We make garden machines and want a robot lawn mower for private gardens that are steep, bumpy and cut up by beds. Their owners won't bury a boundary wire, and they give up on mowers that slip on banks, hang on roots or tear the turf where they turn. It lives outdoors, is hosed down, and has to stop safely near children. One person lifts it at the tail, and sometimes tips it up by its front edge.

It charges at our existing dock, which offers 25.2 V and 5 A to two contacts 45 mm apart, 140 mm above the ground.

Our plants mould plastics, bend and weld sheet and tube, machine, paint and assemble. Regular suppliers forge, cast, extrude, press powder, form rubber, wind motors and build electronics.

| Need | Target or limit |
|---|---|
| Volume | 30,000 a year |
| Size, travelling straight | 750 × 530 × 330 mm at most |
| Mass | 24 kg at most |
| Cutting width | 210 mm at least |
| Cutting height, set by the mower | 25 to 60 mm |
| Cutter speed | 2,700 rpm |
| Travel speed | 0.5 m/s at least |
| Slope | 45 % all day, 70 % for short spells |
| Turning round | inside a 1.25 m circle, no wheel dragged sideways |
| Uneven ground | drive kept at every driven wheel with one wheel on a 20 mm bump |
| Run per charge | 1.5 h at 100 W mean, 21.6 V supply |
| Lifting | 210 N at the tail, 110 N at the front edge |
| Water | IPX6 |
| Safety | IEC 60335-2-107; cutter still within 2 s of a stop or a lift |
| Cost, ex works | 600 euros at most |

The designer's answer:

**Banks, turf and where the drive goes**

I start with the slope, because it decides the layout. On 70 % the tyres need a grip of 0.7 even if every wheel drives. With two driven wheels, which carry only part of the weight, the demand climbs toward 1 or beyond, and wet grass won't give that. So all four wheels drive.

Turning comes next. Four fixed wheels would have to skid round and tear the turf. Castors turn freely but can't drive. That leaves steered front wheels. With an ordinary lock of 45° on the inner wheel, the front corner sweeps a circle of about 1.9 m. If the two front wheels turn against each other, the mower spins about the middle of its rear axle. With a wheelbase of 393 mm and steering axes 198 mm off centre, that takes atan(393/198) = 63°. I allow 70° each way. The bumper's corner then sweeps a radius of 548 mm, a circle of 1.1 m.

The front wheels also need room to swing inward, so the case narrows to 136 mm between them. Each front wheel hangs on a cranked leg on its inboard side, under a pod that holds the steering.

**Wheel motors**

A gearmotor in the case could drive the rear wheels, but the front ones would need shafts through the steering. I put a direct-drive hub motor in each wheel. Allowing 0.08 for rolling drag, 45 % asks for 209 N × (0.410 + 0.073) = 101 N. With radii of 79 mm in front and 100 mm behind, equal torques give 45 N per newton metre, so each motor delivers 2.2 N m. It can hold 2.5. At the 24 kg limit the figure would be 2.5, so mass matters. On 70 % it is about 3 N m against a peak of 6, and a thermistor calls a rest when the motor gets hot.

The cost aim settles the next point: one motor serves all four corners, with the same shell, end plate and axle, although the front wheels could live with less. One leg casting also fits both sides.

For strength I take a wheel that slides into a kerb with the whole weight, 209 N, sideways at the ground. At a rear axle that is 20.9 N m. The weakest section is where two flats, 10 mm apart, key the 12 mm end with its 6 mm bore: about 156 mm³ against this bending, so 134 MPa. Soft 303 yields at about 240 MPa, but the nut's preload and the sharp shoulder's notch add to this; both have to be worked out before release.

**Steering that also feels a lift**

The hollow kingpin runs in two composite bushes whose middles are 20.5 mm apart. The kerb case gives 209 N × 194 mm = 40.5 N m, which is 54 MPa in the 20 mm journal and 2.0 kN on the upper bush, or about 17 MPa. The short span keeps the pods low, but it magnifies bush play about nine times at the ground.

The tyre's middle lies 7 mm outside the steering axis. Twisting a wheel that carries half the weight takes about 105 N × 0.8 × 15 mm = 1.3 N m, and full drive thrust adds 76 N × 7 mm = 0.5 N m. A worm gearmotor of 0.8 N m through 18 and 54 teeth gives about 2.2 N m after losses. The worm holds the angle without current.

The kingpin can sink 4 mm when its wheel leaves the ground. A magnet under the gear then opens a switch, which stops the cutter by wire. The pinion is long enough to stay in mesh. Lifted by the tail, the mower keeps its front wheels down, so a distance sensor under the tail also stops the cutter, through the controller.

**Four wheels on a bumpy lawn**

A stiff frame lifts one wheel at the first root. Sprung wheels would follow the ground, but the cutting height would shift with load. Instead, both pods stand on one cast cradle that rocks 3.5° each way on a lengthwise 12 mm pin. That takes up about 24 mm at one wheel, with no springs.

**The deck**

The cutter sits between the axles, where the ground's waves reach it least. Six light blades swing on a disc and fold back from a stone, which a rigid bar can't do. Their tips sweep 240 mm. A 3,000 rpm, 24 V motor runs at 2,700 on 21.6 V, so it drives the disc directly. A ribbed disc turns freely below and slides over the grass.

A stepper with a Tr8 × 2 screw moves a fork through 50 mm, from a 20 mm to a 70 mm cut. The motor's cup only rests on the fork, so a bump can push the deck up: 28 mm from the 50 mm cut, but only 8 mm from the highest. Two ball bushes guide the cup on one rod, and a slot on a second rod keeps it from turning. A rubber bellows closes the opening. Its pull at the lowest cut, which I estimate at 7 N, has to stay well under the deck's 18 N.

**Keeping jets out**

A moulded tub is both chassis and lower case. A lid closes it with a silicone cord squeezed by 0.8 of its 3 mm, under 16 screws. Leads enter by seven sealed sockets, except those of the rear motors, which come in through their axles and a grommet each. The battery, 21.6 V and 7.5 Ah, lies low between the rear wheels over its own sealed hatch, which keeps the roof at 294 mm.

**Materials and making**

At 30,000 a year, moulds and dies pay. Tub and lid are PP-GF30, which is stiff and takes up hardly any water. Most visible covers are ASA for sunlight. Rims, handle and motor cup are PA6-GF30. Pods, legs, cradle and hubs are die-cast A380, machined only at seats, joints and holes, so their walls need draft and the seats need stock. Gears and cutter hub are pressed from powder, flat steel pieces are stamped, and axles and kingpins are turned. The hub motors' stators and magnet rings, the other motors, bearings, shaft seals, cameras, satellite receiver, computer and battery are bought.

**Stopping**

The red key on the roof works two switches, and either one drops the cutter's relay, which shorts the motor. The bumper slides 6 mm on two guides against springs. With no boundary wire, the mower finds its way by satellite and by cameras in the nose and both flanks. Near obstacles it slows to 0.2 m/s, so that it should stop within that stroke. The bumper's switches open after 2.1 mm, which leaves 3.9 mm. Braking takes 3.3 mm of that, and the other 0.6 mm passes in 3 ms. That's too tight, so the speed must drop to 0.1 m/s, which isn't in the model yet: braking then takes a quarter, 0.8 mm, but the mowing lasts longer.

**Cables, assembly and service**

Each front motor's lead runs through its axle, a plug in the leg, the 9 mm bore of the kingpin and down the cradle's column. The cutter's cable has a loop for the deck's travel. Hub motors and pods are built on the bench. The tub takes sockets, rear drives, lift and deck, then the front axle, nose and boards. The lid closes, the case is tested for leaks with blanks over the battery opening and the breather vent, and the covers follow, then battery and hatch. Wheels come off without opening a motor, and the battery comes out from below.

**Check against the brief**

- Size: met, 661 × 475 × 294 mm of 750 × 530 × 330 mm. Mass: met, 21.3 of 24 kg, without wheel brakes.
- Cut: met, 240 mm wide (210 asked) and 20 to 70 mm high (25 to 60 asked), at 2,700 rpm.
- Speed: met, 0.6 m/s against 0.5.
- Slope: torque met, 2.2 of 2.5 N m at 45 % and 3 of 6 N m at 70 %; grip on wet grass to be tested.
- Turning: 1.1 of 1.25 m, met. The front tyres still twist on the spot as they steer, so wear on the turf is to be tested.
- Bumps: met, 24 mm against 20.
- Run: 162 Wh / 100 W = 1.6 h on paper without wheel brakes, but not shown: charging ends at 4.15 V a cell, and the pack ages. For 1.5 h the mean may reach 162 Wh / 1.5 h = 108 W, which leaves the brakes 8 W at best; the usable charge and the mean draw with them are to be tested, and a larger pack fitted if they fall short.
- Lifting: 210 N at the handle puts 222 N on each rear handle screw, about 2 MPa of shear in its boss. 110 N at the middle of the bumper's front face bends its two 6 mm guides to 88 MPa, and their M5 ends in the bumper to as much as 155 MPa. Soft 304 yields at about 210 MPa; the M5 ends' preload has still to be reckoned in. The lid, the nose moulding, the bumper's threaded inserts and a lift at one end of the bumper are to be tested.
- IPX6, the safety standard and the 2 s stop: to be tested; I estimate 1.5 s.
- Stopping safely near children: missed, for want of wheel brakes, a longer bumper stroke and the slower approach.
- Dock: met, contacts 45 mm apart and 140 mm up, for 25.2 V and 5 A.
- Volume: the processes suit it.
- Cost: not costed, which must be done against the 600 euros; the shared hub motor and leg serve it.

Some weak spots remain. The wheels have no mechanical brake in the model yet: with a flat battery I expect the mower to stand on 10 % but creep at about 0.2 m/s on 30 %, so it has to park across the slope in time. A fault could still send it down on a child, so before release the wheels need brakes that hold it on 70 % without power. They add mass and cost, and any current they draw shortens the run. At the 24 kg limit they have to hold 235 N × 0.573 = 135 N, or 3 N m at each wheel. How they fit into the sealed hubs, and let go on under 2 W each, has still to be worked out. The bumper's stroke is short, and a child may be what it meets: the stop from 0.1 m/s has to be tested downhill on wet grass. On 70 % it takes a grip of 0.86 to end within 3.9 mm, so the stroke has to grow. Beside a wall, a strip of about 118 mm stays uncut.

design.py (build123d, millimetres) builds the pieces and their assembly, and ends with product, the parts list, where each made piece names the folder of its shop programs. Its other words: bodies: what moves as one, the first standing still; joins: how the copies of a body hold; joints: a tree, each at 0 in the pose drawn; stops: copies that meet at the end of a range; couples: gears, screws, belts and cables; rolls: how it runs on the floor; springs: their two ends; cables: drawn only; order: each copy with the way it comes from, and how far; show: about six seconds of the product at work; along: threaded on before the wire is fixed; slings: cloth or cord fast to two bodies; yearly: how many are made in a year; spec: the ratings, loads, sizes and flows of such a product; drives: what moves each axis; tools: tool points with their payload. Part 1 of 5:

FILE: design.py
"""Four-wheel-drive robot lawn mower with steered front wheels. It drives toward -y; its left side is +x."""
import math
from functools import cache

from build123d import *


# Outlines are rows (u, v, corner radius); a half outline is mirrored about u = 0.
# Levels are rows (place along the pull, inset of the outline).

# ---- Moulding and screws
WALL, THICK_WALL, THIN_WALL, CAST_WALL, RIB = 2.5, 3.5, 2, 3, 2
DRAFT, FINE_DRAFT, SHUT_OFF = 1.5, 0.7, 3.2  # upright walls, and edges where a mould's halves meet, lean by these degrees
COVE, THICK_COVE, THIN_COVE = WALL / 2, THICK_WALL / 2, THIN_WALL / 2  # radii of the inside corners between walls; a hidden outside corner has one wall more
ROOT = 0.6  # radius at the roots of ribs and bosses
GAP = 0.4
BOSS, PILOT, CLEAR = 8.4, 3.3, 4.6  # for 4.2 thread-forming screws
SMALL_BOSS, SMALL_PILOT, SMALL_CLEAR = 6, 2.3, 3.3  # for 2.9 thread-forming screws
CUP = 9.6  # room for a screw's head
GROMMET_HOLE, CABLE_HOLE, SOCKET_HOLE, FLOOR_HOLE = 14, 6, 16.3, 12.3
WASHER_T = 2  # sealing washers under the screws that pass the tub's and the cup's walls
STOCK = 0.4  # left on castings where they are machined
G6, F7, N7 = 0.006, 0.015, 0.008  # a shaft in a bearing, a shaft in a bush and a bearing's housing are so much under size, on the radius

# ---- Axes and pose
REAR_Y, REAR_X, REAR_R = 397, 229, 100
KINGPIN_X, KINGPIN_Y, FRONT_R, WHEEL_OFFSET = 198, 4, 79, 29
STEER = {"left": 32, "right": 44}
STEER_LIMIT = 70
REAR_SPIN = {"left": 27, "right": -27}
FRONT_SPIN = {"left": 10, "right": -10}
PIVOT_Z, ROCK = 94, 3.5  # front axle's roll
DECK_Y, CUT_R, CUT_HEIGHT, CUT_RANGE = 195, 120, 50, (20, 70)

# ---- Roof: rows are y and the heights at CROWN_X
CROWN_X = (0, 28, 50, 70, 92, 150)
CROWN = [(-125, 225.5, 225.3, 223, 210, 196, 170), (-80, 228.5, 228, 225.5, 213.5, 200, 174), (-35, 236, 235, 232.5, 227, 219, 196), (10, 246, 245, 242.5, 239, 233.5, 213),
         (55, 256.5, 255.5, 253, 250, 245.5, 226), (100, 266, 265, 262.5, 260, 256, 238), (145, 273, 272, 269.5, 266.5, 262, 243), (190, 278.5, 277.5, 275, 271.5, 266, 247),
         (235, 283, 282, 279.5, 275.5, 270, 250), (280, 287, 286, 283.5, 279.5, 274, 254), (325, 290.5, 289.5, 287, 283, 278, 258), (370, 293, 292, 289.5, 286, 281, 261),
         (415, 294, 293, 291, 288, 283, 263), (460, 293, 292, 290, 287, 282, 262), (505, 290, 289, 287, 284, 279, 259)]
ROOF_TAIL = [(88, 380, 100), (42, 433, 55)]
ROOF_PLAN = [(45, -101.5, 120), (78.5, -97, 22), (80.5, 38, 20), (88, 56, 20), *ROOF_TAIL]
DISH_Y, DISH_Z, DISH_TILT = 148, 265.5, 6.4
DISH = [(53, -4, 20), (53, 166, 20)]
WELL, WELL_FLOOR, LENS_Z = [(49, 149, 17), (49, 241, 8)], 253.5, 264.5
KEY_Y, KEY_PLAN, KEY_FLOOR, KEY_TOP, KEY_TRAVEL = 281, [(44, 256, 7), (44, 306, 7)], 268, 293, 3
KEY_STEMS = [(-26, KEY_Y), (26, KEY_Y)]
KEYPAD_SCREWS = [(x, y) for x in (-33, 33) for y in (166, 226)]
KEYPAD_CABLE, KEYPAD_CABLE_HOLE = (0, 228), 8  # the lead's plug passes
FRONT_PEGS, REAR_PEGS, PEG = [(-42, -8), (42, -8)], [(-36, 386), (36, 386)], 4

# ---- Roof band
BAND_Y, BAND_Z, BAND_TILT, BAND_SLOPE, BAND_LAND, BAND_X = 210, 267.5, 5.4, 1.25, 6, 110
BAND_FRONT, BAND_REAR = 50, 460.3
BAND_FOOT = [(20, 227), (130, 243), (230, 253), (322, 260.5), (338, 268.2), (520, 268.2)]
BAND_SCREWS = [(s * 73, y, z) for s in (-1, 1) for y, z in ((110, 246), (300, 262))] + [(0, 421, 268)]

# ---- Handle
HANDLE_PLAN = [(129, 343, 6), (130, 421, 14), (68, 527, 30)]
HANDLE_TOP, HANDLE_EDGE, HANDLE_BEVEL = 268, 260, 12
HANDLE_TAIL = [(330, HANDLE_TOP + 1), (454, HANDLE_TOP + 1), (540, 258.5)]  # its top falls away behind the band
HANDLE_FOOT = [(320, 230), (378, 230), (420, 244), (560, 244)]
HANDLE_SCREWS = [(s * x, y) for s in (-1, 1) for x, y in ((66, 362), (48, 432))]
HANDLE_NOTCH = [(14, 251, 3), (16, 241, 0), (86, 241, 0), (128, 212, 0)]
RAIN_AT, RAIN_Z, RAIN_SEAT = (0, 494), 262.5, 21

# ---- Side frames, flanks and skirts: rows are y, height of the shoulder's crease, height at the band
CHEEK_X, SHOULDER_R = 218, 22
SHOULDER = [(20, 190, 231.5), (130, 206, 247), (240, 220, 258), (360, 232, 267)]
FLANK = [(106, 131.5, 14), (276.5, 130, 14), (276.5, 221, 12), (333, 272, 0), (56, 272, 0), (56, 208, 30)]
FRAME = [(132, 84, 10), (289, 84, 10), (289, 222, 14), (339, 268, 0), (339, 290, 0), (55, 290, 0), (55, 207, 30)]
FRAME_DROP, FRAME_X = 2.7, 121
FIELD = [(126, 153, 8), (240, 152, 8), (240, 203, 8), (112, 188, 8)]
FUNNEL = [(131, 166, 4), (174, 166, 4), (170, 191, 4), (128, 187, 4)]
SIDE_WINDOW, SIDE_WINDOW_X = [(143, 171, 2), (164, 173, 2), (164, 186, 2), (141.5, 182.5, 2)], 211.5
SIDE_PANE, SIDE_CAMERA = [(143.1, 171.1, 2), (163.9, 173.1, 2), (163.9, 185.9, 2), (141.6, 182.4, 2)], (153, 178)
PANEL, PANEL_X = [(116, 140, 8), (268, 140, 8), (268, 210, 8), (80, 187, 8)], 205
FLANK_SCREWS = [(108, 171), (255, 152), (255, 190)]
FRAME_TABS, FRAME_TAB_X = [(150, 240.5), (265, 251.3)], 98
FRAME_FEET, FRAME_FOOT_X, FRAME_FOOT_Z = (142, 268), 137, 85.3
SKIRT = [(135, 41, 10), (291, 41, 10), (291, 118, 8), (152, 118, 14), (112, 92, 8)]
SKIRT_FACETS = [(221, 37), (229, 57), (229, 91), (221.5, 122)]
SKIRT_SCREWS = [(160, 97), (215, 97), (270, 97)]

# ---- Nose, bezel and dock mouth
NOSE_PLAN = [(45, -99.5, 120), (77, -95, 21), (80, 20, 0)]
CHIN_PLAN = [(77, -82, 28), (79.6, 20, 0)]
NOSE_STEP, CHIN_Z = 156, 124.5
CHIN_FOOT = [(-110, CHIN_Z + 0.8), (60, CHIN_Z - 3.6)]  # it falls toward the back by its draft, as the step over it does
BEZEL = [(39.5, 167.5, 10), (66, 194, 9), (49, 221, 14)]
BEZEL_THROAT = [(35, 174, 6), (56.5, 194.5, 5), (44, 215, 9)]
BEZEL_FLOOR, BEZEL_SEAT = -88, -76
EYE_X, EYE_Z, EYE_GLASS = 33, 202.5, 13
EYE = [(9, -10.5, 3), (16, 1, 3), (10, 10, 3)]
LAMP = [(31.5, 176.5, 1), (39, 183, 1)]
BROW_RIB = [(44, 185.5, 0.5), (41, 189, 1)]
BEZEL_SCREWS = [(-12, 203), (12, 203)]
MOUTH, MOUTH_BACK, MOUTH_FIN = [(47, 127.5, 2), (47, 152.5, 2)], -54, -72  # a fin parts the two contacts
NOSE_SCREWS, CONTACTS = [(-33, 139), (33, 139)], [(-15, 140), (15, 140)]
APRON_Y, APRON_Z, APRON_EAR = -68, 93, (42, 72, 74)  # an ear's inner and outer x and its foot
APRON_SCREWS, CONTACT_LEAD_Z = [(-60, 80), (60, 80)], 147.5

# ---- Bumper: rows of the plan are x and y of the front face
BUMPER_PLAN = [(60, -134, 600), (145, -125, 400), (221, -105.5, 3), (222, -84, 0)]
BUMPER_Z, BUMPER_EDGE, BUMPER_TOP, BUMPER_HORN = 90.5, 113.5, 122.5, 134
BUMPER_BACK = [(0, -74), (122, -74), (134, -86), (230, -85)]
HORN = [(119, 121), (130, BUMPER_HORN), (178, 128), (226, 115)]
BUMPER_SLOTS, SLOT_Z = [(145, 148), (151, 154), (157, 159), (162, 164), (167, 188)], 109
GUIDE_X, GUIDE_Z, GUIDE_D, GUIDE_L, BUMPER_TRAVEL = 60, 105, 6, 40, 6
BUMPER_SEAT, GUIDE_FACE = -116, -100
BUMPER_MAGNET_X, BUMPER_SWIVEL = 44, 0.9  # the guides are so much wider at the back, so that a hit on one end trips the switch too

# ---- Tub and lid
CASE = [(68, -32, 12), (68, 64, 9), (146, 64, 16), (146, 440, 30), (100, 492, 25)]
SEAM, FLANGE, FLANGE_T, LID_FLANGE_T = 155, 7, 4.5, 3.5
NECK_Z, FLOOR_Z, BAY_Z = 124, 104, 60
CASE_ROUND, STEP_COVE, STEP_ROUND = THICK_COVE + THICK_WALL, 3, 7  # outside radii of the case's edges, and at the head and the foot of the floor's steps
TUB_FLOOR = [(-60, NECK_Z), (58, NECK_Z, STEP_COVE), (70, FLOOR_Z, STEP_ROUND), (336, FLOOR_Z, STEP_COVE), (340, BAY_Z, STEP_ROUND), (452, BAY_Z, STEP_ROUND),
             (456, FLOOR_Z, STEP_COVE), (520, FLOOR_Z)]
SEAL_GROOVE, SEAL_DEPTH, SEAL_H = (0.2, 4.2), 2.2, 3
EAR = 12
EARS = [(s * x, y) for s in (-1, 1) for x, y in ((46, -43), (118, 54.5), (157, 110), (157, 185), (157, 260), (157, 345), (131.3, 473.2), (50, 503))]
LID_TOP = 238
LID_GABLE = [(85, LID_TOP, 10), (152, 193, 0), (152, 100, 0)]
LID_RIDGE = [(-60, 202, 0), (110, LID_TOP + 1, 60), (448, LID_TOP + 1, 15), (510, 172, 0), (510, 100, 0), (-60, 100, 0)]
LID_SOCKETS, BRIDGE_PEG = [(-26, 311), (0, 372)], 4.3
DOME_R, DOME_Z, THROAT_R = 54.5, 135.5, 39
FLOOR_SOCKETS, SIDE_SOCKET, NOSE_SOCKET = [(104, 86), (-104, 86)], (215, 128), (0, 139)
NUT_ROOM = 22.4  # the corner under the nose's socket is relieved for its nut
SOCKET_BACK, BOOT = 12, (10, 16, 12.8)  # a wall socket's length inside; diameter, reach and height of its plug's boot
VENT_AT, LIFT_SENSOR, MAIN_SWITCH = (122, 296), (-30, 473), (30, 473)
MOTOR_PLUG, MOTOR_SOCKET, SOCKET_EYE = (9, 20, 8), (11, 22, 7), (26, 2)  # diameter, length, and depth in the socket or height over the foot; place and thickness of its eye
SOCKET_POSTS, SOCKET_POST_Z = [(134, 318), (-134, 318)], 116.5
AXLE_PAD_X, AXLE_BOLT, AXLE_FOOT, AXLE_BOSS_H = 145.5, 22, 58, 11
FOOT_RING, FOOT_GROOVE = (38, 2), (2.7, 1.5)  # the O-ring under an axle bracket; its groove's width and depth
BRACKET_SCREWS = [(x, y) for x in (-36, 36) for y in (-14, 34)]
COMPUTER_Y, COMPUTER_Z = 105, 119
COMPUTER_SCREWS = [(x, COMPUTER_Y + y) for x in (-55, 55) for y in (-22, 22)]
BATTERY, BATTERY_Y = (140, 72, 62), 396
HATCH, HATCH_OPENING, HATCH_T, HATCH_LAND = (200, 104), (164, 74.4), 4, 1
HATCH_RIB_X, HATCH_RIB_Y = 32, 33
HATCH_SCREWS = [(s * x, BATTERY_Y + t * y) for s in (-1, 1) for t in (-1, 1) for x, y in ((HATCH_RIB_X, 47), (93, HATCH_RIB_Y))]
STRAP, STRAP_Z, STRAP_SCREWS = (40, 2), 127.5, [(0, 324), (0, 467)]
BOARD, BOARD_Y, BOARD_Z, BOARD_T = [(131, -79, 5), (131, 50, 5), (104, 79, 5)], 395, 138, 1.6
BOARD_SCREWS, BOARD_RESTS = [(s * x, BOARD_Y + y) for s in (-1, 1) for x, y in ((108, -73.5), (70, 72))], [(s * x, y) for s in (-1, 1) for x, y in ((45, 320), (111, 459))]

# ---- Wheels: z runs outward along the axle, from the pale ring's face
WHEELS = {"front": dict(tyre=FRONT_R, ring=70, land=52, centre=44, width=41, lugs=14, lug=5, arm=57, bar=60, broad=17, narrow=14),
          "rear": dict(tyre=REAR_R, ring=90, land=65, centre=55, width=56, lugs=12, lug=7, arm=71, bar=73, broad=22, narrow=17)}
LUG_H, RING_T, RIM_WEB, ARM_TOP, BAR_TOP = 4.5, 2.5, -6.5, 3.5, 8.5
INLAY, INLAY_INSET = (13, 4, 1.6), 16.5
CAP_SCREW_R, WHEEL_SCREW_R = 27, 58
TYRE_KEYS, TYRE_KEY, TYRE_BOND = 12, (4, 1, 6), 0.05  # width and height of the barrel's ribs, and how far short of its mouth they end

# ---- Stop key, keypad and side cameras
KEY_GUIDE, KEY_SPRING_TOP, KEY_MAGNET_Z = 8, 285, 271.5
KEY_RELIEF = 0.7  # the chamfer at the key's foot clears the round corner of its well
KEYS = [(x, 196) for x in (-27, -9, 9, 27)]
FRONT_PEG_Z, HANDLE_SEAT, ANTENNA_CABLE = 224, 244, (30, 364)
SIDE_CAMERA_X, SIDE_CAMERA_SCREWS = 195, [(SIDE_CAMERA[0] + y, SIDE_CAMERA[1] - 3) for y in (-17, 17)]
KEY_SWITCH_H, KEY_PLAY, KEY_CAP_TOP, MAT_LIP, MAT_FRAME = 3.8, 0.2, LENS_Z + 1, 0.6, 2  # tact switches TL3305A
KEY_MAGNETS, KEY_POSTS = [(-7, KEY_Y), (7, KEY_Y)], [(-40, KEY_Y), (40, KEY_Y)]
NOSE_SEAT, NOSE_BOSS_Y, BUMPER_MAGNET_Y = CASE[0][1], -45, -78.5
KEY_CAP, KEYPAD, KEYPAD_Y, KEYPAD_Z, ANTENNA_Y = 11, [(42, -38, 5), (42, 38, 5)], 196, 255.5, 385
KEY_PIP_Z = KEYPAD_Z + BOARD_T + KEY_SWITCH_H + KEY_PLAY

# ---- Hub motor
HUB_PILOT, HUB_FACE, HUB_FLANGE, HUB_JOINT, HUB_BACK = 35, -12, -38, -43, -46
HUB_R, HUB_FLANGE_R, ROTOR_D, STATOR_D, AIR_GAP = 52, 63, 98, 87, 0.5
ROTOR_Z, STATOR_Z, SLOTS = (-38, -18), (-38, -19), 24
STATOR_WEB, STATOR_FIT = 6.5, 0.02  # H7/s6, on the radius
HUB_BEARING = (15, 28, 7)  # ball bearing 6902
OUTER_BEARING_Z, INNER_BEARING_Z = -16.5, -41.5
HUB_SEAL, HUB_SEAL_Z = (15, 24, 5), -48.3  # shaft seal DIN 3760
SPIGOT_Z, HUB_RING = -38.5, (95.5, 1.5)
AXLE_SEAT, AXLE_COLLAR, AXLE_SHOULDER, AXLE_END, AXLE_THREAD, AXLE_FLATS, AXLE_BORE, AXLE_PAD = 18, 20, -50, -64, 12, 10, 6, 6
AXLE_WASHER, WAVE_WASHER, SCREW_NOTCH = (12.1, 18, 1), (15.2, 22, 0.7), 9  # the wave washer at its working height
AXLE_FACE = AXLE_SHOULDER - AXLE_WASHER[2]
AXLE_WINDOW_Z = -30

# ---- Steering pods (left)
POD = [(100, -53.1, 0), (233, -32, 30), (233, 46, 12), (100, 46, 0)]
POD_TOP_PLAN = [(92, -54, 14), (233, -31.7, 30), (233, 46, 12), (92, 46, 10)]
POD_Z, POD_SEAM, POD_TOP, POD_CAP_TOP = 183, 220.6, 240, 245
POD_CORNER = [(109.5, 208), (121.5, POD_SEAM)]
POD_VENTS, POD_VENT_Z, POD_VENT_ENDS = (123.5, 130, 136.5, 143), (193, 201.5), (115.5, 155)
POD_BEVEL, POD_PANEL, POD_PANEL_X = (5, 1.5), [(-34, 210, 4), (32, 210, 4), (32, 229.5, 4), (-34, 229.5, 4)], 92.8  # the bevel under the seam; the recess in the inner face
POD_CAP_STEP, POD_CAP_LEDGE = 178, (0.9, 2)
POD_CAP_LAND = 0.9  # the cap's slope ends on an upright land
POD_TOWERS = [(135, -33), (135, 32), (218.5, 32), (176, -26.5)]
POD_DOWELS = [(156, -32.5), (170, 34.5)]
POD_FOOT, POD_FOOT_T = [(94.2, -51.4, 11.8), (114, -48.3, 0), (114, 43.8, 0), (94.2, 43.8, 7.8)], 6  # fills the pod top's skirt
POD_SCREWS, POD_CABLE, POD_CABLE_HOLE = [(102, -33), (102, -9), (102, 30)], (102, 14), 10
POD_WINDOW = (KINGPIN_X - 16, KINGPIN_Y + 15)  # the front motor's cable enters the pod here
STOP_PIN = (31.5, 35, 6, 7)  # radius, angle, diameter and length of the steering stops

# ---- Steering gear
MODULE, GEAR_TEETH, PINION_TEETH, GEAR_Z, GEAR_T, GEAR_PLAY = 1, 54, 18, 203.5, 6, 0.12
WHEEL_DROP = 4  # a front wheel that leaves the ground sinks so far in its pod
GEAR_TOP, PINION_T = GEAR_Z + GEAR_T, GEAR_T + WHEEL_DROP + 0.5
PINION_X = KINGPIN_X - MODULE * (GEAR_TEETH + PINION_TEETH) / 2
STEER_MOTOR_Z, STEER_SHAFT, STEER_FLAT = GEAR_TOP + 1, 6, 2.5
STEER_MOTOR_SCREWS = [(PINION_X - 9, KINGPIN_Y + y) for y in (-20.5, 20.5)]
KINGPIN_D, KINGPIN_BORE, KINGPIN_FOOT, KINGPIN_NECK, KINGPIN_TOP, GEAR_SEAT, GEAR_FLATS = 22, 9, 165, 182, 228, 18, 16
LOWER_BUSH, LOWER_BUSH_Z = (20, 23, 10), 189  # wrapped bush ISO 3547
UPPER_BUSH = (15, 17, 9, 23, 1)  # flanged bush ISO 3547; the gear bears on its flange
UPPER_BUSH_Z, POD_WELL_Z = GEAR_TOP + UPPER_BUSH[4], GEAR_TOP + UPPER_BUSH[2]
POD_SEAL, POD_WELL = (20, 30, 5), 36  # shaft seal DIN 3760
DROP_RING, DROP_SWITCH, DROP_SWITCH_Z = (32, 48, 3), (KINGPIN_X, KINGPIN_Y + 20), 190
SET_SCREW_Z, DOG, CABLE_SLOT = 173, (3.5, 2.5), (6, 176)  # dog point ISO 4028

# ---- Legs, about the kingpin: x points to the wheel
LEG = [(19, 60, 18), (22, 152, 20), (27.5, 166, 8), (27.5, 182, 3)]
LEG_FACE, LEG_BACK, LEG_HEAD_R, LEG_HEAD_Z = AXLE_FACE + WHEEL_OFFSET, -45, 26.3, 162
LEG_NOTCHES, LEG_NOTCH = [(-13, 175), (13, 175)], (10, 7, 1.2)
LEG_SCREWS = [(-13, 150), (13, 150), (-11, 104), (11, 104)]
LEG_POCKET, LEG_CABLE_Z, LEG_SOCKET_Z = -16, 170.5, 128

# ---- Front cradle, pivot and comb
CRADLE = [(110, 75, 10), (110, POD_Z + STOCK, 1.5), (92, POD_Z + STOCK, 1.5), (92, 113, 8)]
CRADLE_Y, COLUMN_TOP_T = (-51, 42), 6
PIN_D, BUSH = 12, (12, 14, 12, 20, 1)
PIVOT_NOSE = -53.7
LUGS, BRACKET_X, PIN_HEAD, PIN_GROOVE = [(-62, -55), (43.3, 50.3)], 46, (16, 2.5), (9, 1.15)  # groove for a clip DIN 6799
BUTTRESS = (12, 70, 98, 7)  # inner and outer x, foot and thickness of the wings that back the bumper's guides
COLUMN_ROUND_Z = 122
COMB_PITCH, COMB_TEETH, COMB_TOOTH, COMB_Z, COMB_DEPTH = 32.5, 7, 10, 45, 30
COMB_SCREWS = [(x, 85) for x in (-81, -49, 49, 81)]

# ---- Cutting deck: heights count from the blades
BLADE, BLADE_TIP, BLADE_HOLE, BLADE_BEVEL, BLADES, BLADE_R = (35, 18, 0.6), 24.7, 5.3, 20, 6, CUT_R - 25
BLADE_SCREW = (5, 1.2, 9, 2, 6)  # shoulder's diameter and length, head's diameter and height, thread's length
DISC_R, DISC_SEAT, DISC_SCREW_R = 103, 7, 17.6
CUTTER_HUB, CUTTER_SHAFT, CUTTER_FLAT = ((12, 2, 7), (44, 7, 12), (16, 12, 19)), 8, 3  # pilot, flange and boss: diameter, foot and top
GLIDE_R, GLIDE_BEARING, GLIDE_Z, GLIDE_WASHER = 88, (8, 22, 7), -5, (4.3, 12, 1.6)  # ball bearing 608
GLIDE_FOOT, GLIDE_T, GLIDE_RIBS, GLIDE_RIB = -10, 3, 16, [(12, 0), (55, 0), (80, -6)]  # the ribs' upper edge
SHIELD_R, SHIELD_TOP, SHIELD_FOOT, SHIELD_RAMP, SHIELD_DRAINS = 127, 26, -1, 8, 8
CUTTER_MOTOR, CUTTER_PILOT, CUTTER_SCREW_R, CUTTER_SEAL = (57, 70), 25, 19.5, (10, 22, 7)  # the shaft is as thick as the seal's bore, down to the hub
CUP_R, CUP_TOP, GUIDE_TUBE = 33.5, 139, 40
COLLAR_R, COLLAR_H, CUP_SPIGOT, CUP_RING = 42, 8, 27, 1.5
BELLOWS_FOLD, BELLOWS_FOLDS, BELLOWS_WALL, CUFF, CUFF_BEAD, GARTER = (37.2, 48.6), 5, 1, (41.7, 44), 1.5, 2.5
BELLOWS_RING, BELLOWS_SCREW_R, BELLOWS_FLANGE = (39.5, 47.8), 43.6, (1.8, 1.5)  # the ring's radii; the flange as moulded and as squeezed
LIFT_Y, LIFT_PLATE_Z, LIFT_SCREW_L, LIFT_LEAD, FORK_T = 272, 142, 75, 2, 7
ROD_X, ROD_D, ROD_FOOT, ROD_SEAT, BRIDGE_Z, SHEET_T = 68, 8, 107, 13, 229, 2
RODS = [(-ROD_X, DECK_Y), (ROD_X, DECK_Y), (0, LIFT_Y + 30)]
ROD_BUSH, ROD_SLOT = (8, 15, 24), (9.4, 8.25)  # two ball bushes LM8UU guide the cup on the right rod; the left one runs in a slot and only keeps it from turning
LIFT_POSTS = [(-31, LIFT_Y), (31, LIFT_Y)]
STEPPER, STEPPER_PITCH, STEPPER_PILOT, NUT_SCREW_R = (42.3, 34), 31, 22, 8  # NEMA 17
HOME_X, HOME_MAGNET = 22, 3.5
FORK_Z, LIFT_RANGE = CUT_HEIGHT + CUP_TOP - FORK_T, [height - CUT_HEIGHT for height in CUT_RANGE]
FORK_FOOT = FORK_Z + LIFT_RANGE[0] - LIFT_PLATE_Z - SHEET_T
FORK_HEAD = BRIDGE_Z - FORK_Z - LIFT_RANGE[1]
DECK_FLOAT = FLOOR_Z - CUT_HEIGHT - SHIELD_TOP
BUSH_TUBE, BUSH_TUBE_TOP, BRIDGE_PEGS = 19.6, BRIDGE_Z - 1 - DECK_FLOAT - CUT_HEIGHT, [(-52, DECK_Y), (52, DECK_Y)]

# ---- Springs: wire, outer diameter, active coils and free length
SPRINGS = {"key": (0.6, 9, 5, 24), "bumper": (0.8, 10, 6, 24)}
CONTACT = (10, 11, 20, 0.8, 1.6)  # width, base, blade, thickness and bend radius

# ---- Sockets of the drive board, about its middle
SOCKETS = {**{f"{side} {motor}": (s * x, y) for side, s in (("left", 1), ("right", -1)) for motor, x, y in (("rear", 122.5, 21), ("front", 122.5, -18), ("drop", 98, 68))},
           "cutter": (-122.5, -57), "left steering": (91, -57), "right steering": (0, -70), "lift": (33, -71), "computer": (-34, -71),
           "battery": (-52, 70), "pack sensor": (-86, 71), "charge": (-114, 50), "lift sensor": (-34, 72), "keypad": (-19, 72), "main switch": (84, 72),
           "stop 1": (-6, 72), "stop 2": (5, 72), "bumper 1": (16, 72), "bumper 2": (27, 72), "home": (38, 72), "rain": (48, 72), "lamp": (57, 72)}


# ---------------------------------------------------------------- sketches and small solids
CUT, KEEP = Mode.SUBTRACT, Mode.INTERSECT
SIDES = {"left": 1, "right": -1}


def lean(height, angle=DRAFT):
    """How far a drafted wall moves over that height."""
    return abs(height) * math.tan(math.radians(angle))


def along(rows, u, column=1):
    """The value of a table's column at u, between its rows."""
    a, b = next(((a, b) for a, b in zip(rows, rows[1:]) if u <= b[0]), rows[-2:])
    return a[column] + (b[column] - a[column]) * (u - a[0]) / (b[0] - a[0])


def polar(r, angle):
    return r * math.cos(math.radians(angle)), r * math.sin(math.radians(angle))


def whole(half):
    return [*half, *[(-p[0], *p[1:]) for p in reversed(half) if p[0]]]


def oblong(u0, u1, v0, v1, r=0):
    return [(u0, v0, r), (u1, v0, r), (u1, v1, r), (u0, v1, r)]


def moved(points, du, dv):
    return [(p[0] + du, p[1] + dv, *p[2:]) for p in points]


def closed(line, v):
    """An open line, closed by a level edge at v."""
    return [*line, (line[-1][0], v), (line[0][0], v)]


def point(u, v, level, axis):
    if isinstance(axis, Plane):
        return axis.from_local_coords((u, v, level))
    return Vector({"x": (level, u, v), "y": (u, level, v), "z": (u, v, level)}[axis])


def sketch(points, level=0, axis="z", inset=0):
    """A face with rounded corners, square to the axis, its edges moved in by inset."""
    flat = [Vector(p[0], p[1]) for p in points]
    hand = math.copysign(1, sum(a.cross(b).Z for a, b in zip(flat, flat[1:] + flat[:1])))
    corners = []
    for k, p in enumerate(flat):
        a, b = (p - flat[k - 1]).normalized(), (flat[(k + 1) % len(flat)] - p).normalized()
        turn = math.atan2(a.cross(b).Z, a.dot(b))
        p = p + Vector(-a.Y - b.Y, a.X + b.X) * (hand * inset / (1 + a.dot(b)))
        if len(points[k]) > 2 and points[k][2]:
            r = max(points[k][2] - inset * hand * math.copysign(1, turn), 0.3)
            reach = r * math.tan(abs(turn) / 2)
            corners.append([p - a * reach, p + (b - a).normalized() * (r / math.cos(turn / 2) - r), p + b * reach])
        else:
            corners.append([p])
    corners = [[point(p.X, p.Y, level, axis) for p in c] for c in corners]
    edges = []
    for c, following in zip(corners, corners[1:] + corners[:1]):
        if len(c) == 3:
            edges.append(Edge.make_three_point_arc(*c))
        if (c[-1] - following[0]).length > 1e-5:
            edges.append(Edge.make_line(c[-1], following[0]))
    return Face(Wire(edges))


def levels(points, rows, axis="z", inset=0):
    """The sections of a drafted or bevelled body."""
    return [sketch(points, level, axis, own + inset) for level, own in rows]


def drafted(points, wide, narrow, axis="z", inset=0, angle=DRAFT):
    """Two sections: the outline at the level wide, and drawn in by the draft at narrow."""
    return levels(points, [(wide, 0), (narrow, lean(narrow - wide, angle))], axis, inset)


def section(profile):
    """Half a round piece's section, as rows (radius, z)."""
    return sketch(profile, 0, "y")


def spun(profile):
    return Solid.revolve(section(profile), 360, Axis.Z)


def rod(d, a, b):
    return Solid.make_cylinder(d / 2, abs(b - a), Plane((0, 0, min(a, b))))


def post(d, tip, root, angle=FINE_DRAFT):
    """A boss or pin of diameter d at its tip, thicker toward its root."""
    return spun([(0, tip), (d / 2, tip), (d / 2 + lean(root - tip, angle), root), (0, root)])


def pilot(d, mouth, end):
    """A cored hole with a lead-in, narrower toward its end."""
    way = math.copysign(1, end - mouth)
    return spun([(0, mouth), (d / 2 + 0.4, mouth), (d / 2, mouth + 0.6 * way), (d / 2 - lean(end - mouth, 0.55), end), (0, end)])


def block(x0, x1, y0, y1, z0, z1):
    return Solid.make_box(x1 - x0, y1 - y0, z1 - z0, Plane((x0, y0, z0)))


def spot(u, v, axis="z", level=0):
    """A place whose z runs along the axis."""
    return Plane(point(u, v, level, axis), x_dir=point(1, 0, 0, axis), z_dir=point(0, 0, 1, axis)).location


def spots(points, axis="z", level=0):
    return [spot(p[0], p[1], axis, level) for p in points]


def at(points, solid, axis="z"):
    """Copies of a round feature at those points."""
    return [solid.moved(place) for place in spots(points, axis)]


def wall_rib(a, b, tip, root, t=RIB, axis="z"):
    """A drafted rib from a to b, t thick at its tip."""
    n = Vector(a[1] - b[1], b[0] - a[0]).normalized() * (t / 2)
    points = [(a[0] + n.X, a[1] + n.Y), (a[0] - n.X, a[1] - n.Y), (b[0] - n.X, b[1] - n.Y), (b[0] + n.X, b[1] + n.Y)]
    return Solid.make_loft([f.outer_wire() for f in levels(points, [(tip, 0), (root, -lean(root - tip, 0.6))], axis)], True)


def across(points, axis, inset=0, reach=600):
    """An outline drawn right through the mower along the axis."""
    return Solid.extrude(sketch(points, -reach, axis, inset), point(0, 0, 2 * reach, axis))


def creases(part, where, hollow=False):
    """The sharp outside edges whose middle p passes the test where(p); with hollow, the inside corners."""
    first, found = {}, []
    for face in part.faces():
        for edge in face.edges():
            other, p = first.setdefault(edge, face), edge @ 0.5
            if other is not face and where(p):
                a, b = face.normal_at(p), other.normal_at(p)
                if a.get_angle(b) > 15 and (a.cross(b).dot(edge % 0.5) < 0) == hollow:
                    found.append(edge)
    return found


def blunted(points, least):
    """An outline whose rounded corners have that radius or more."""
    return [(u, v, r and max(r, least)) for u, v, r in points]


def pocket(sections, r):
    """A drafted pocket from its floor, the first section, whose edge is rounded."""
    with BuildPart() as hollow:
        loft(sections, ruled=True)
        fillet(creases(hollow.part, lambda p: sections[0].is_inside(p, 0.01)), r)
    return hollow.part


def other_hand(part):
    with BuildPart() as mirrored:
        add(part.mirror(Plane.YZ))
    return mirrored.part


# ---------------------------------------------------------------- roof, band and handle
# A body(d) is a shell's outer shape set in by d; the shell is body(0) less body(wall).
@cache
def crown(d):
    """All that lies d or more under the roof's surface."""
    wires = []
    for y, *heights in CROWN:
        line = [Vector(x, y, z - d) for x, z in whole(list(zip(CROWN_X, heights))[::-1])]
        wires.append(Wire([Edge.make_spline(line, parameters=[-p.X for p in line]),
                           *Wire.make_polygon([line[-1], (-CROWN_X[-1], y, 100), (CROWN_X[-1], y, 100), line[0]], False).edges()]))
    return Solid.make_loft(wires)


def roof_z(x, y):
    return along([(u, along(CROWN, y, k + 1)) for k, u in enumerate(CROWN_X)], abs(x))


def tilted(y, z, angle):
    return Plane((0, y, z), x_dir=(1, 0, 0), z_dir=(0, *polar(1, 90 + angle)))


@cache
def roof_body(d):
    with BuildPart() as body:
        add(crown(d))
        loft(levels(whole(DISH), [(-d, -d / 4), (12 - d, -30 - d / 4)], tilted(DISH_Y, DISH_Z, DISH_TILT)), ruled=True, mode=CUT)
        add(pocket(levels(whole(WELL), [(WELL_FLOOR - d, 4), (LENS_Z - THIN_WALL - d, 3.7)], inset=-d), COVE + d), mode=CUT)
        loft(levels(whole(WELL), [(LENS_Z - THIN_WALL - d, 1.2), (300, -3)], inset=-d), ruled=True, mode=CUT)
        add(pocket(levels(whole(KEY_PLAN), [(KEY_FLOOR - d, -0.6), (300, -1.4)], inset=-d), COVE + d), mode=CUT)
    return body.part


def make_roof():
    with BuildPart() as room:
        add(roof_body(WALL))
        fillet(creases(room.part, lambda p: abs(p.X) < DISH[0][0] and WELL[0][1] - 2 * WALL < p.Y < KEY_PLAN[1][1] + 2 * WALL), COVE)
        add(at(FRONT_PEGS, post(BOSS, FRONT_PEG_Z, 260)), mode=CUT)
        add(at(REAR_PEGS, post(BOSS, HANDLE_TOP, 300)), mode=CUT)
        add(at(KEY_STEMS, post(11.5, KEY_FLOOR - KEY_GUIDE, KEY_FLOOR)), mode=CUT)
    with BuildPart() as roof:
        add(roof_body(0))
        add(room.part, mode=CUT)
        loft(drafted(whole(ROOF_PLAN), 190, 300, inset=-0.8, angle=1), ruled=True, mode=KEEP)
        add(at(KEYPAD_SCREWS, post(BOSS, WELL_FLOOR + 2, WELL_FLOOR - 1)))
        add(at(KEYPAD_SCREWS, rod(CLEAR, 240, 260)) + at([KEYPAD_CABLE], rod(KEYPAD_CABLE_HOLE + 1, 240, 260)), mode=CUT)
        add(at(KEY_STEMS, post(SMALL_BOSS + 0.9, KEY_FLOOR - KEY_GUIDE, KEY_FLOOR)), mode=CUT)
        add(at(FRONT_PEGS, pilot(PEG, FRONT_PEG_Z, roof_z(*FRONT_PEGS[0]) - 3.5)), mode=CUT)
        add(at(REAR_PEGS, pilot(PEG, HANDLE_TOP, roof_z(*REAR_PEGS[0]) - 3.5)), mode=CUT)
    return roof.part


@cache
def band_body(d):
    horseshoe = whole([(88, -20, 0), *ROOF_TAIL])
    with BuildPart() as recess:
        loft(drafted(horseshoe, 310, 210, inset=-1.6 - d, angle=1), ruled=True)
        add(crown(WALL + GAP + d), mode=CUT)
    with BuildPart() as body:
        loft(levels(moved(horseshoe, 0, -BAND_Y), [(-40, -40 * BAND_SLOPE), (16, 16 * BAND_SLOPE)], tilted(BAND_Y, BAND_Z, BAND_TILT), 1.6 * d - BAND_LAND), ruled=True)
        loft(drafted(oblong(-BAND_X, BAND_X, -40, BAND_REAR), 225, 310, inset=d, angle=1), ruled=True, mode=KEEP)
        add(crown(d - 0.3), mode=KEEP)
        add(recess.part, mode=CUT)
        add([post(CUP + 2 * d, z + WALL - d, 300, DRAFT).moved(spot(x, y)) for x, y, z in BAND_SCREWS], mode=CUT)
    return body.part


def before_band():
    """All that lies ahead of the band's two ends."""
    return across([(-60, 200), (BAND_FRONT - 1, 200), (BAND_FRONT - 1 + lean(110, SHUT_OFF), 310), (-60, 310)], "x")


def make_roof_band():
    with BuildPart() as band:
        add(band_body(0))
        add(band_body(WALL), mode=CUT)
        add(across(closed(BAND_FOOT, 100), "x"), mode=CUT)
        add(before_band(), mode=CUT)
        loft(drafted(whole([(88, -20, 0), *ROOF_TAIL]), 310, 210, inset=24), ruled=True, mode=CUT)
        add(at(BAND_SCREWS, rod(CLEAR, 230, 290)), mode=CUT)
    return band.part


@cache
def handle_body(d):
    top = whole(blunted(HANDLE_PLAN, HANDLE_BEVEL + 2 * d + 1) if d == THICK_WALL else HANDLE_PLAN)
    with BuildPart() as body:
        loft(levels(whole(HANDLE_PLAN), [(215, -lean(45)), (HANDLE_EDGE - d / 2, 0)], inset=d) + levels(top, [(HANDLE_TOP - d, HANDLE_BEVEL - d / 2)], inset=d), ruled=True)
        if d == THICK_WALL:
            fillet(creases(body.part, lambda p: p.Z > HANDLE_SEAT), THICK_WALL)
        add(across(moved(closed(HANDLE_TAIL, 200), 0, -d), "x"), mode=KEEP)
        if d == THICK_WALL:
            fillet(creases(body.part, lambda p: p.Z > HANDLE_SEAT), THICK_COVE)
        add(at(HANDLE_SCREWS, post(CUP + 2 * d, HANDLE_SEAT + THICK_WALL - d, 280, DRAFT)) + at([RAIN_AT], post(RAIN_SEAT + 2 * d, RAIN_Z - d, 280, 3)), mode=CUT)
    return body.part


def make_handle():
    with BuildPart() as room:
        add(handle_body(THICK_WALL))
        fillet(creases(room.part, lambda p: p.Z > HANDLE_SEAT), THICK_COVE)
        add([wall_rib((x, 443), (x, 535), 254, 270) for x in (-64, -26, 26, 64)] + [wall_rib((-125, 455), (125, 455), 254, 270)], mode=CUT)
        add(at(BAND_SCREWS[-1:], post(BOSS, HANDLE_TOP - 14, 270)), mode=CUT)
        fillet(creases(room.part, lambda p: p.Z > HANDLE_SEAT), ROOT)
    with BuildPart() as handle:
        add(handle_body(0))
        add(room.part, mode=CUT)
        add(across(closed(HANDLE_FOOT, 100), "x"), mode=CUT)
        extrude(sketch(whole(HANDLE_NOTCH), 335, "y"), 15, dir=(0, 1, 0), mode=CUT)
        add(at(REAR_PEGS, post(PEG - 0.06, HANDLE_TOP + 6, HANDLE_TOP - 1, 0.55)))
        add(at(HANDLE_SCREWS, rod(CLEAR, 230, 260)) + at([RAIN_AT], rod(10.2, 255, 270)) + at([ANTENNA_CABLE], rod(10, 260, 270)), mode=CUT)
        add(at(BAND_SCREWS[-1:], pilot(PILOT, HANDLE_TOP, HANDLE_TOP - 12)), mode=CUT)
    return handle.part


@cache
def key_body(d):
    with BuildPart() as body:
        loft(levels(whole(KEY_PLAN), [(KEY_FLOOR - KEY_GUIDE - 2 - d, -0.2), (284.5 - d / 2, 0.3), (296, 7)], inset=d), ruled=True)
        add(Solid.make_sphere(260 - d, Plane((0, KEY_Y + 14, KEY_TOP - 260), z_dir=(1, 0, 0))), mode=KEEP)
    return body.part


def make_stop_key():
    foot = KEY_FLOOR - KEY_GUIDE
    with BuildPart() as room:
        add(key_body(THIN_WALL))
        fillet(creases(room.part, lambda p: p.Z > KEY_FLOOR), THIN_COVE)
        add(at(KEY_MAGNETS, post(9, KEY_MAGNET_Z, 300)), mode=CUT)
        fillet(creases(room.part, lambda p: p.Z > KEY_SPRING_TOP), THIN_COVE)
        add(at(KEY_STEMS, post(SMALL_BOSS, foot, 300, 0.55)), mode=CUT)
        add([wall_rib((x, 250), (x, 312), KEY_SPRING_TOP, 300, 1.4) for x, _ in KEY_STEMS], mode=CUT)
        fillet(creases(room.part, lambda p: p.Z > KEY_SPRING_TOP - GAP), THIN_WALL / 4)
    with BuildPart() as key:
        add(key_body(0))
        add(room.part, mode=CUT)
        add(block(-60, 60, 240, 320, 240, KEY_FLOOR + KEY_TRAVEL) - block(-36, 36, KEY_Y - 10, KEY_Y + 10, foot, 300), mode=CUT)
        chamfer(key.faces().filter_by(Plane.XY).sort_by(SortBy.AREA)[-1].outer_wire().edges(), KEY_RELIEF)
        add(at(KEY_STEMS, pilot(SMALL_PILOT, foot, foot + 24)), mode=CUT)
        add(at(KEY_MAGNETS, rod(6.1, KEY_MAGNET_Z, KEY_MAGNET_Z + 3)) + at(KEY_MAGNETS, post(4.4, KEY_TOP - 3, KEY_MAGNET_Z)), mode=CUT)
    return key.part


MAT_PLAN = oblong(KEYS[0][0] - 10, KEYS[-1][0] + 10, KEYPAD_Y - 10, KEYPAD_Y + 10, 3)


def make_keypad_lens():
    """A frame on its underside keeps the key mat in place."""
    under = LENS_Z - THIN_WALL
    with BuildPart() as lens:
        loft(drafted(MAT_PLAN, under, under - MAT_FRAME, inset=-1.3), ruled=True)
        loft(drafted(MAT_PLAN, under - MAT_FRAME, under), ruled=True, mode=CUT)
        loft(drafted(whole(WELL), under, LENS_Z, inset=1.5), ruled=True)
        with Locations(*spots(KEYS, level=LENS_Z)):
            Hole(KEY_CAP / 2 + 0.3)
    return lens.part


def make_key_mat():
    """Each key has a cell of its own, whose roof gives."""
    top, cell = LENS_Z - THIN_WALL, (KEYS[1][0] - KEYS[0][0] - 1.6) / 2
    with BuildPart() as mat:
        loft(drafted(MAT_PLAN, KEYPAD_Z + BOARD_T, top) + levels(MAT_PLAN, [(top + MAT_LIP, 0.6)]), ruled=True)
        loft(levels(MAT_PLAN, [(top, 1.7), (top + MAT_LIP, 1.3)]), ruled=True, mode=CUT)
        for x, y in KEYS:
            loft(drafted(oblong(x - cell, x + cell, y - cell, y + cell, 1.5), KEYPAD_Z + BOARD_T, top - 0.7), ruled=True, mode=CUT)
        with Locations(*spots(KEYS)):
            add(spun([(0, KEY_PIP_Z), (1.6, KEY_PIP_Z), (1.8, top - 0.5), (KEY_CAP / 2, top - 0.5), (KEY_CAP / 2 - 0.2, KEY_CAP_TOP, 0.6), (0, KEY_CAP_TOP)]))
    return mat.part


# ---------------------------------------------------------------- side frames, flanks and skirts
@cache
def hull(d):
    """The left side's cheek and shoulder."""
    rows = [(y, [(80, 50), (CHEEK_X, 50), (CHEEK_X, crease, SHOULDER_R), (80, ridge + (ridge - crease) * 30 / (CHEEK_X - BAND_X))]) for y, crease, ridge in SHOULDER]
    return Solid.make_loft([sketch(points, y, "y", d).outer_wire() for y, points in rows])


@cache
def flank_body(d):
    field = Plane((CHEEK_X - 2.5 - d, FIELD[3][0], 0), x_dir=(*polar(1, 88.8), 0), z_dir=(*polar(1, -1.2), 0))
    with BuildPart() as body:
        add(hull(d))
        loft(levels(moved(FIELD, -FIELD[3][0], 0), [(0, 3), (4, -3)], field, -d / 4), ruled=True, mode=CUT)
        loft([sketch(SIDE_WINDOW, SIDE_WINDOW_X - d, "x", -0.8 - d / 2), sketch(FUNNEL, CHEEK_X - 1 - d, "x", -d / 2)], ruled=True, mode=CUT)
    return body.part


@cache
def make_left_flank():
    with BuildPart() as room:
        add(flank_body(WALL))
        add(at(FLANK_SCREWS, post(SMALL_BOSS, PANEL_X, CHEEK_X), "x"), mode=CUT)
    with BuildPart() as flank:
        add(flank_body(0))
        add(room.part, mode=CUT)
        loft(levels(FLANK, [(BAND_X + GAP, -lean(106, 1)), (CHEEK_X - 1.2, 0), (CHEEK_X + 0.5, 1.7)], "x"), ruled=True, mode=KEEP)
        extrude(sketch(SIDE_WINDOW, 200, "x"), 20, dir=(1, 0, 0), mode=CUT)
        add(at(FLANK_SCREWS, pilot(SMALL_PILOT, PANEL_X, PANEL_X + 9), "x"), mode=CUT)
    return flank.part


def make_right_flank():
    return other_hand(make_left_flank())


@cache
def frame_body(d):
    cheek = CHEEK_X - FRAME_DROP
    with BuildPart() as body:
        add(hull(FRAME_DROP + d))
        loft(levels(FRAME, [(60, -lean(150, 1)), (cheek - 3 - d / 2, 0), (cheek + 1 - d / 2, 4)], "x", d), ruled=True, mode=KEEP)
        add(pocket(levels(PANEL, [(PANEL_X - d, 1.5), (CHEEK_X + 2, 0)], "x", -d), COVE + d), mode=CUT)
    return body.part


FRAME_CLEARANCE = [(0, 40), (147, 40), (147, SEAM - 6.5), (154.5, SEAM - 6), (154.5, SEAM + 5), (147, SEAM + 5.5), (147, 199), (FRAME_X, 216.5), (FRAME_X, 300), (0, 300)]

@cache
def make_left_side_frame():
    with BuildPart() as room:
        add(frame_body(WALL))
        fillet(creases(room.part, lambda p: p.X > FRAME_TAB_X), COVE)
    with BuildPart() as frame:
        add(frame_body(0))
        add(room.part, mode=CUT)
        add(across(FRAME_CLEARANCE, "y"), mode=CUT)
        for y, z in FRAME_TABS:
            tab = loft(drafted(oblong(y - 8, y + 8, z - 3.35, z + 0.35), 136, FRAME_TAB_X - 6, "x", angle=0.55), ruled=True, mode=Mode.PRIVATE)
            add(tab & hull(FRAME_DROP + 0.8))
            loft(levels(oblong(y - CLEAR / 2, y + CLEAR / 2, z - 9, z + 9), [(FRAME_TAB_X + CLEAR / 2, 0), (FRAME_TAB_X - 7, -0.2)], "x"), ruled=True, mode=CUT)
        for y in FRAME_FEET:
            loft(drafted(oblong(y - 8, y + 8, FRAME_FOOT_Z - 3.1, FRAME_FOOT_Z + 0.1), 148, FRAME_FOOT_X - 6, "x", angle=0.6), ruled=True)
            loft(levels(oblong(y - CLEAR / 2, y + CLEAR / 2, 70, 95), [(FRAME_FOOT_X + CLEAR / 2, 0), (FRAME_FOOT_X - 7, -0.2)], "x"), ruled=True, mode=CUT)
        add(at(FLANK_SCREWS + SKIRT_SCREWS, rod(SMALL_CLEAR, 195, 220), "x") + at([SIDE_CAMERA], rod(11, 195, 220), "x"), mode=CUT)
        add(at(SIDE_CAMERA_SCREWS, post(SMALL_BOSS, SIDE_CAMERA_X, PANEL_X - 1), "x"))
        add(at(SIDE_CAMERA_SCREWS, pilot(SMALL_PILOT, SIDE_CAMERA_X, PANEL_X - 1.5), "x"), mode=CUT)
    return frame.part


def make_right_side_frame():
    return other_hand(make_left_side_frame())


SKIRT_SEAT = CHEEK_X - FRAME_DROP


@cache
def skirt_body(d):
    with BuildPart() as body:
        loft(levels(SKIRT, [(205, -0.5), (223 - d / 2, 0), (230 - d / 2, 5)], "x", d), ruled=True)
        add(across([*SKIRT_FACETS, (190, SKIRT_FACETS[-1][1]), (190, SKIRT_FACETS[0][1])], "y", d), mode=KEEP)
    return body.part


@cache
def make_left_skirt():
    with BuildPart() as room:
        add(skirt_body(WALL))
        add(at(SKIRT_SCREWS, post(SMALL_BOSS, 200, 230, 0.55), "x") + [wall_rib((y, 30), (y, 125), SKIRT_SEAT, 230, 1.4, "x") for y in (187, 243)], mode=CUT)
    with BuildPart() as skirt:
        add(skirt_body(0))
        add(room.part, mode=CUT)
        add(block(180, SKIRT_SEAT, 80, 320, 20, 140), mode=CUT)
        add(at(SKIRT_SCREWS, pilot(SMALL_PILOT, SKIRT_SEAT, SKIRT_SEAT + 9.5), "x"), mode=CUT)
    return skirt.part


def make_right_skirt():
    return other_hand(make_left_skirt())


def make_side_window():
    with BuildPart() as window:
        extrude(sketch(SIDE_PANE, -0.75, "x"), 1.5, dir=(1, 0, 0))
    return window.part


# ---------------------------------------------------------------- nose, bezel and bumper
def open_back(half, d):
    """The whole outline of a half plan, whose last corner runs on behind the piece."""
    (x0, y0, _), (x1, y1, _) = half[-2:]
    return whole([*half[:-1], (x1 + (x1 - x0) * (20 + d) / (y1 - y0), y1 + 20 + d, 0)])


@cache
def nose_body(d):
    step, foot = moved(CHIN_FOOT, 0, NOSE_STEP - CHIN_Z + d), moved(CHIN_FOOT, 0, d)
    mouth = [sketch([(x, z, r + inset) for x, z, r in whole(MOUTH)], y, "y", inset - d) for y, inset in ((MOUTH_BACK + d, 1.6), (-84, 0))]
    with BuildPart() as brow:
        extrude(sketch(open_back(NOSE_PLAN, d), 140, inset=d), 120, dir=(0, 0, 1))
        add(across(closed(step, 100), "x"), mode=CUT)
        add(pocket(drafted(whole(BEZEL), -104, BEZEL_SEAT + d, "y", -0.3 - d)[::-1], COVE + d), mode=CUT)
        if d == WALL:
            fillet(creases(brow.part, lambda p: p.Y < 0 and p.Z < LID_TOP), COVE)
    with BuildPart() as jaw:
        extrude(sketch(open_back(CHIN_PLAN, d), 110, inset=d + 0.2), 52, dir=(0, 0, 1))
        add(across(closed(foot, 100), "x"), mode=CUT)
        if d == WALL:
            fillet(creases(jaw.part, lambda p: p.Y < 0 and p.Z < NOSE_STEP), COVE)
    with BuildPart() as chin:
        extrude(sketch(open_back(CHIN_PLAN, d), 110, inset=d + 0.2), 52, dir=(0, 0, 1))
        add(pocket(mouth, COVE + d), mode=CUT)
        if d == WALL:
            fillet(creases(chin.part, lambda p: p.Y < 0 and CHIN_Z - 2 < p.Z < NOSE_STEP), COVE)
        add(jaw.part, mode=KEEP)
        if not d:
            add(across(closed(step, NOSE_STEP + 4), "x", reach=100))
            fillet(creases(chin.part, lambda p: p.Y < 0, hollow=True), COVE)
            extrude(sketch(open_back(NOSE_PLAN, d), 110), 60, dir=(0, 0, 1), mode=KEEP)
    with BuildPart() as body:
        add([brow.part, chin.part])
    return body.part


GUIDES = [(-GUIDE_X, GUIDE_Z), (GUIDE_X, GUIDE_Z)]
GUIDE_BACK, WING_FACE = BUMPER_SEAT + GUIDE_L, APRON_Y + THICK_WALL + 0.2


def chin_opening():
    # The chin is open below and behind the apron; the mould's halves shut on the opening's sides, which lean by 3 degrees
    front, half, top = APRON_Y + THICK_WALL, APRON_EAR[1] + 0.2, CHIN_Z + 3.2
    ends = [(y, half + lean(y - front, 3), lean(y - front)) for y in (front, 30)]
    return Solid.make_loft([sketch(oblong(-x, x, 60 - rise, top + rise), y, "y").outer_wire() for y, x, rise in ends], True)


def make_nose():
    """Two screws in the mouth hold it to the tub, and two in the apron's ears to the pivot bracket."""
    back, (inner, outer, foot) = MOUTH_BACK + WALL, APRON_EAR
    apron = whole([(inner - 8, APRON_Z, 3), (inner, foot, 4), (outer, foot, 4), (outer, CHIN_Z + 1.5, 3)])
    under = lambda y: (y, along(CHIN_FOOT, y))
    root = [under(APRON_Y - 3), (*under(APRON_Y), COVE), (APRON_Y, CHIN_Z - 3), (APRON_Y + 1, CHIN_Z - 3), (APRON_Y + 1, CHIN_Z + 1), (APRON_Y - 3, CHIN_Z + 1)]
    with BuildPart() as nose:
        add(nose_body(0))
        add(nose_body(WALL), mode=CUT)
        add(crown(WALL + 0.2), mode=KEEP)
        add(block(-100, 100, NOSE_PLAN[-1][1], 80, 100, 260), mode=CUT)
        add(chin_opening(), mode=CUT)
        extrude(sketch(apron, APRON_Y, "y"), THICK_WALL, dir=(0, 1, 0))
        fillet(creases(nose.part, lambda p: abs(p.X) < 1 and APRON_Y + 1 < p.Y < MOUTH_BACK and p.Z < MOUTH[0][1] + 1, hollow=True), COVE)
        add(across(root, "x", reach=outer - 3))
        add(at(APRON_SCREWS, post(8, WING_FACE + lean(NECK_Z - APRON_SCREWS[0][1] - 2, 0.6), APRON_Y + 1), "y"))
        add(at(APRON_SCREWS, rod(CLEAR, APRON_Y, WING_FACE + 1), "y"), mode=CUT)
        add(at(GUIDES, spun([(0, GUIDE_FACE), (5.6, GUIDE_FACE), (6, GUIDE_BACK - WALL), (8, GUIDE_BACK - WALL), (8.2, APRON_Y + 1), (0, APRON_Y + 1)]), "y"))
        fillet(creases(nose.part, lambda p: abs(p.Y - APRON_Y) < 0.01 and p.Z < GUIDE_Z + 10, hollow=True), COVE)
        for x, z in GUIDES:
            ends = ((GUIDE_FACE, GUIDE_D / 2 + 0.12, 0.1), (GUIDE_BACK, GUIDE_D / 2 + 0.35, BUMPER_SWIVEL))
            loft([sketch(oblong(x - r - wide, x + r + wide, z - r, z + r, r - 0.05), y, "y") for y, r, wide in ends], ruled=True, mode=CUT)
        add(at(GUIDES, post(11, GUIDE_BACK, APRON_Y + 4, 1), "y"), mode=CUT)
        add(wall_rib((0, MOUTH[0][1] - 0.2), (0, MOUTH[1][1] + 0.2), MOUTH_FIN, MOUTH_BACK + 0.3, 1.5, "y"))
        add(at(NOSE_SCREWS, post(CUP + 2 * WALL, NOSE_BOSS_Y, back - 1), "y") + at(CONTACTS, post(SMALL_BOSS, back + 9, back - 1), "y"))
        fillet(creases(nose.part, lambda p: abs(p.Y - back) < 0.01, hollow=True), ROOT)
        add(at(NOSE_SCREWS, post(CUP, NOSE_BOSS_Y - WALL, MOUTH_BACK - 1), "y") + at(CONTACTS, pilot(SMALL_PILOT, MOUTH_BACK, back + 9), "y"), mode=CUT)
        add(at(NOSE_SCREWS, rod(CLEAR, MOUTH_BACK, NOSE_BOSS_Y), "y"), mode=CUT)
        add(at([(x, CONTACT_LEAD_Z) for x, _ in CONTACTS], rod(4, MOUTH_BACK - 1, back + 1), "y") + at([(0, 112)], rod(7, APRON_Y - 1, APRON_Y + 4), "y"), mode=CUT)
        add(at(BEZEL_SCREWS, rod(SMALL_CLEAR, -80, -70), "y") + at([(-EYE_X, EYE_Z), (EYE_X, EYE_Z)], rod(EYE_GLASS, -80, -70), "y")
            + at([(0, 186)], rod(5, -80, -70), "y"), mode=CUT)
    return nose.part


def bezel_funnel(d):
    """The hollow in front of the cameras, grown by d."""
    return Solid.make_loft([sketch(whole(BEZEL), -101, "y", 1.6 - d).outer_wire(), sketch(whole(BEZEL_THROAT), BEZEL_FLOOR + d, "y", -d / 2).outer_wire()], True)


def make_bezel():
    back = BEZEL_FLOOR + THIN_WALL + 1
    eyes = [(-EYE_X, EYE_Z), (EYE_X, EYE_Z)]
    with BuildPart() as bezel:
        loft(drafted(whole(BEZEL), -104, back, "y"), ruled=True)
        extrude(sketch(whole(NOSE_PLAN), 140, inset=-0.6), 120, dir=(0, 0, 1), mode=KEEP)
        add(bezel_funnel(THIN_WALL + 1), mode=KEEP)
        add(bezel_funnel(0), mode=CUT)
        loft(levels(whole(BROW_RIB), [(BEZEL_FLOOR + 0.5, 0), (BEZEL_FLOOR - 3, 0.6)], "y"), ruled=True)
        for x, z in eyes:
            loft(levels(moved(whole(EYE), x, z), [(BEZEL_FLOOR + 0.5, 0), (BEZEL_FLOOR - 2.2, 0.3)], "y"), ruled=True)
            loft(levels(moved(whole(EYE), x, z), [(BEZEL_FLOOR - 2.3, 1.2), (BEZEL_FLOOR + 0.6, 2.9)], "y"), ruled=True, mode=CUT)
        add(at(eyes, rod(EYE_GLASS + 0.2, BEZEL_FLOOR, BEZEL_FLOOR + 1.6), "y") + at(eyes, rod(EYE_GLASS - 2, BEZEL_FLOOR, back), "y"), mode=CUT)
        extrude(sketch(whole(LAMP), BEZEL_FLOOR - 0.01, "y"), 4, dir=(0, 1, 0), mode=CUT)
        add(at(BEZEL_SCREWS, post(SMALL_BOSS, BEZEL_SEAT, back - 0.5), "y"))
        add(at(BEZEL_SCREWS, pilot(SMALL_PILOT, BEZEL_SEAT, back - 1), "y"), mode=CUT)
    return bezel.part


def make_lamp_lens():
    back = BEZEL_FLOOR + THIN_WALL + 1
    with BuildPart() as lens:
        loft(drafted(whole(LAMP), back, BEZEL_FLOOR - 0.3, "y", 0.1), ruled=True)
        extrude(sketch(whole(LAMP), back, "y", -1.5), 1.2, dir=(0, 1, 0))
    return lens.part


@cache
def bumper_body(d):
    plan = open_back(BUMPER_PLAN, d + 10)
    top = whole([(0, BUMPER_TOP), (HORN[0][0] + 1, BUMPER_TOP), *HORN[1:], (HORN[-1][0], BUMPER_Z - 3)])
    rows = [(BUMPER_Z - 6, 5), (BUMPER_Z + d / 2, 0), (BUMPER_EDGE - d / 2, 0), (BUMPER_HORN + 4 - d / 2, 19)]
    with BuildPart() as body:
        loft([sketch(blunted(plan, inset + d + 2) if d == WALL else plan, z, inset=inset + d) for z, inset in rows], ruled=True)
        loft(levels(top, [(-140, lean(50, 1)), (-40, -lean(50, 1))], "y", d), ruled=True, mode=KEEP)
        if d == WALL:
            fillet(creases(body.part, lambda p: p.Y < BUMPER_BACK[0][1]), COVE)
    return body.part


def make_bumper():
    magnets = [(-BUMPER_MAGNET_X, GUIDE_Z), (BUMPER_MAGNET_X, GUIDE_Z)]
    with BuildPart() as room:
        add(bumper_body(WALL))
        add([wall_rib((s * x, 80), (s * x, 140), y, -140, 1.4, "y") for s in (-1, 1) for x, y in ((12, -108), (95, -104), (140, -98), (180, -95))], mode=CUT)
        add(at(GUIDES, post(12, BUMPER_SEAT, -140), "y") + at(magnets, post(10, BUMPER_MAGNET_Y, -140, 0.55), "y"), mode=CUT)
    with BuildPart() as bumper:
        add(bumper_body(0))
        add(room.part, mode=CUT)
        add(across(whole([*BUMPER_BACK, (BUMPER_BACK[-1][0], 0)]), "z"), mode=CUT)
        for side in (-1, 1):
            for x0, x1 in BUMPER_SLOTS:
                slot = [(side * (x0 + 1), SLOT_Z - 1.5), (side * (x1 + 1), SLOT_Z - 1.5), (side * x1, SLOT_Z + 1.5), (side * x0, SLOT_Z + 1.5)]
                extrude(sketch(slot, -130, "y"), 130 + along(BUMPER_PLAN, x1) + 4, dir=(0, 1, 0), mode=CUT)
        add(at(GUIDES, rod(6, BUMPER_SEAT, BUMPER_SEAT - 9), "y") + at(GUIDES, post(5.4, -130.5, BUMPER_SEAT), "y"), mode=CUT)
        add(at(magnets, rod(6.1, BUMPER_MAGNET_Y, BUMPER_MAGNET_Y - 3), "y") + at(magnets, post(4.4, -131, BUMPER_MAGNET_Y, 0.55), "y"), mode=CUT)
    return bumper.part


# ---------------------------------------------------------------- wheels
def barrel_r(kind, z):
    return WHEELS[kind]["ring"] - 2 - lean(z + RING_T, 0.6)
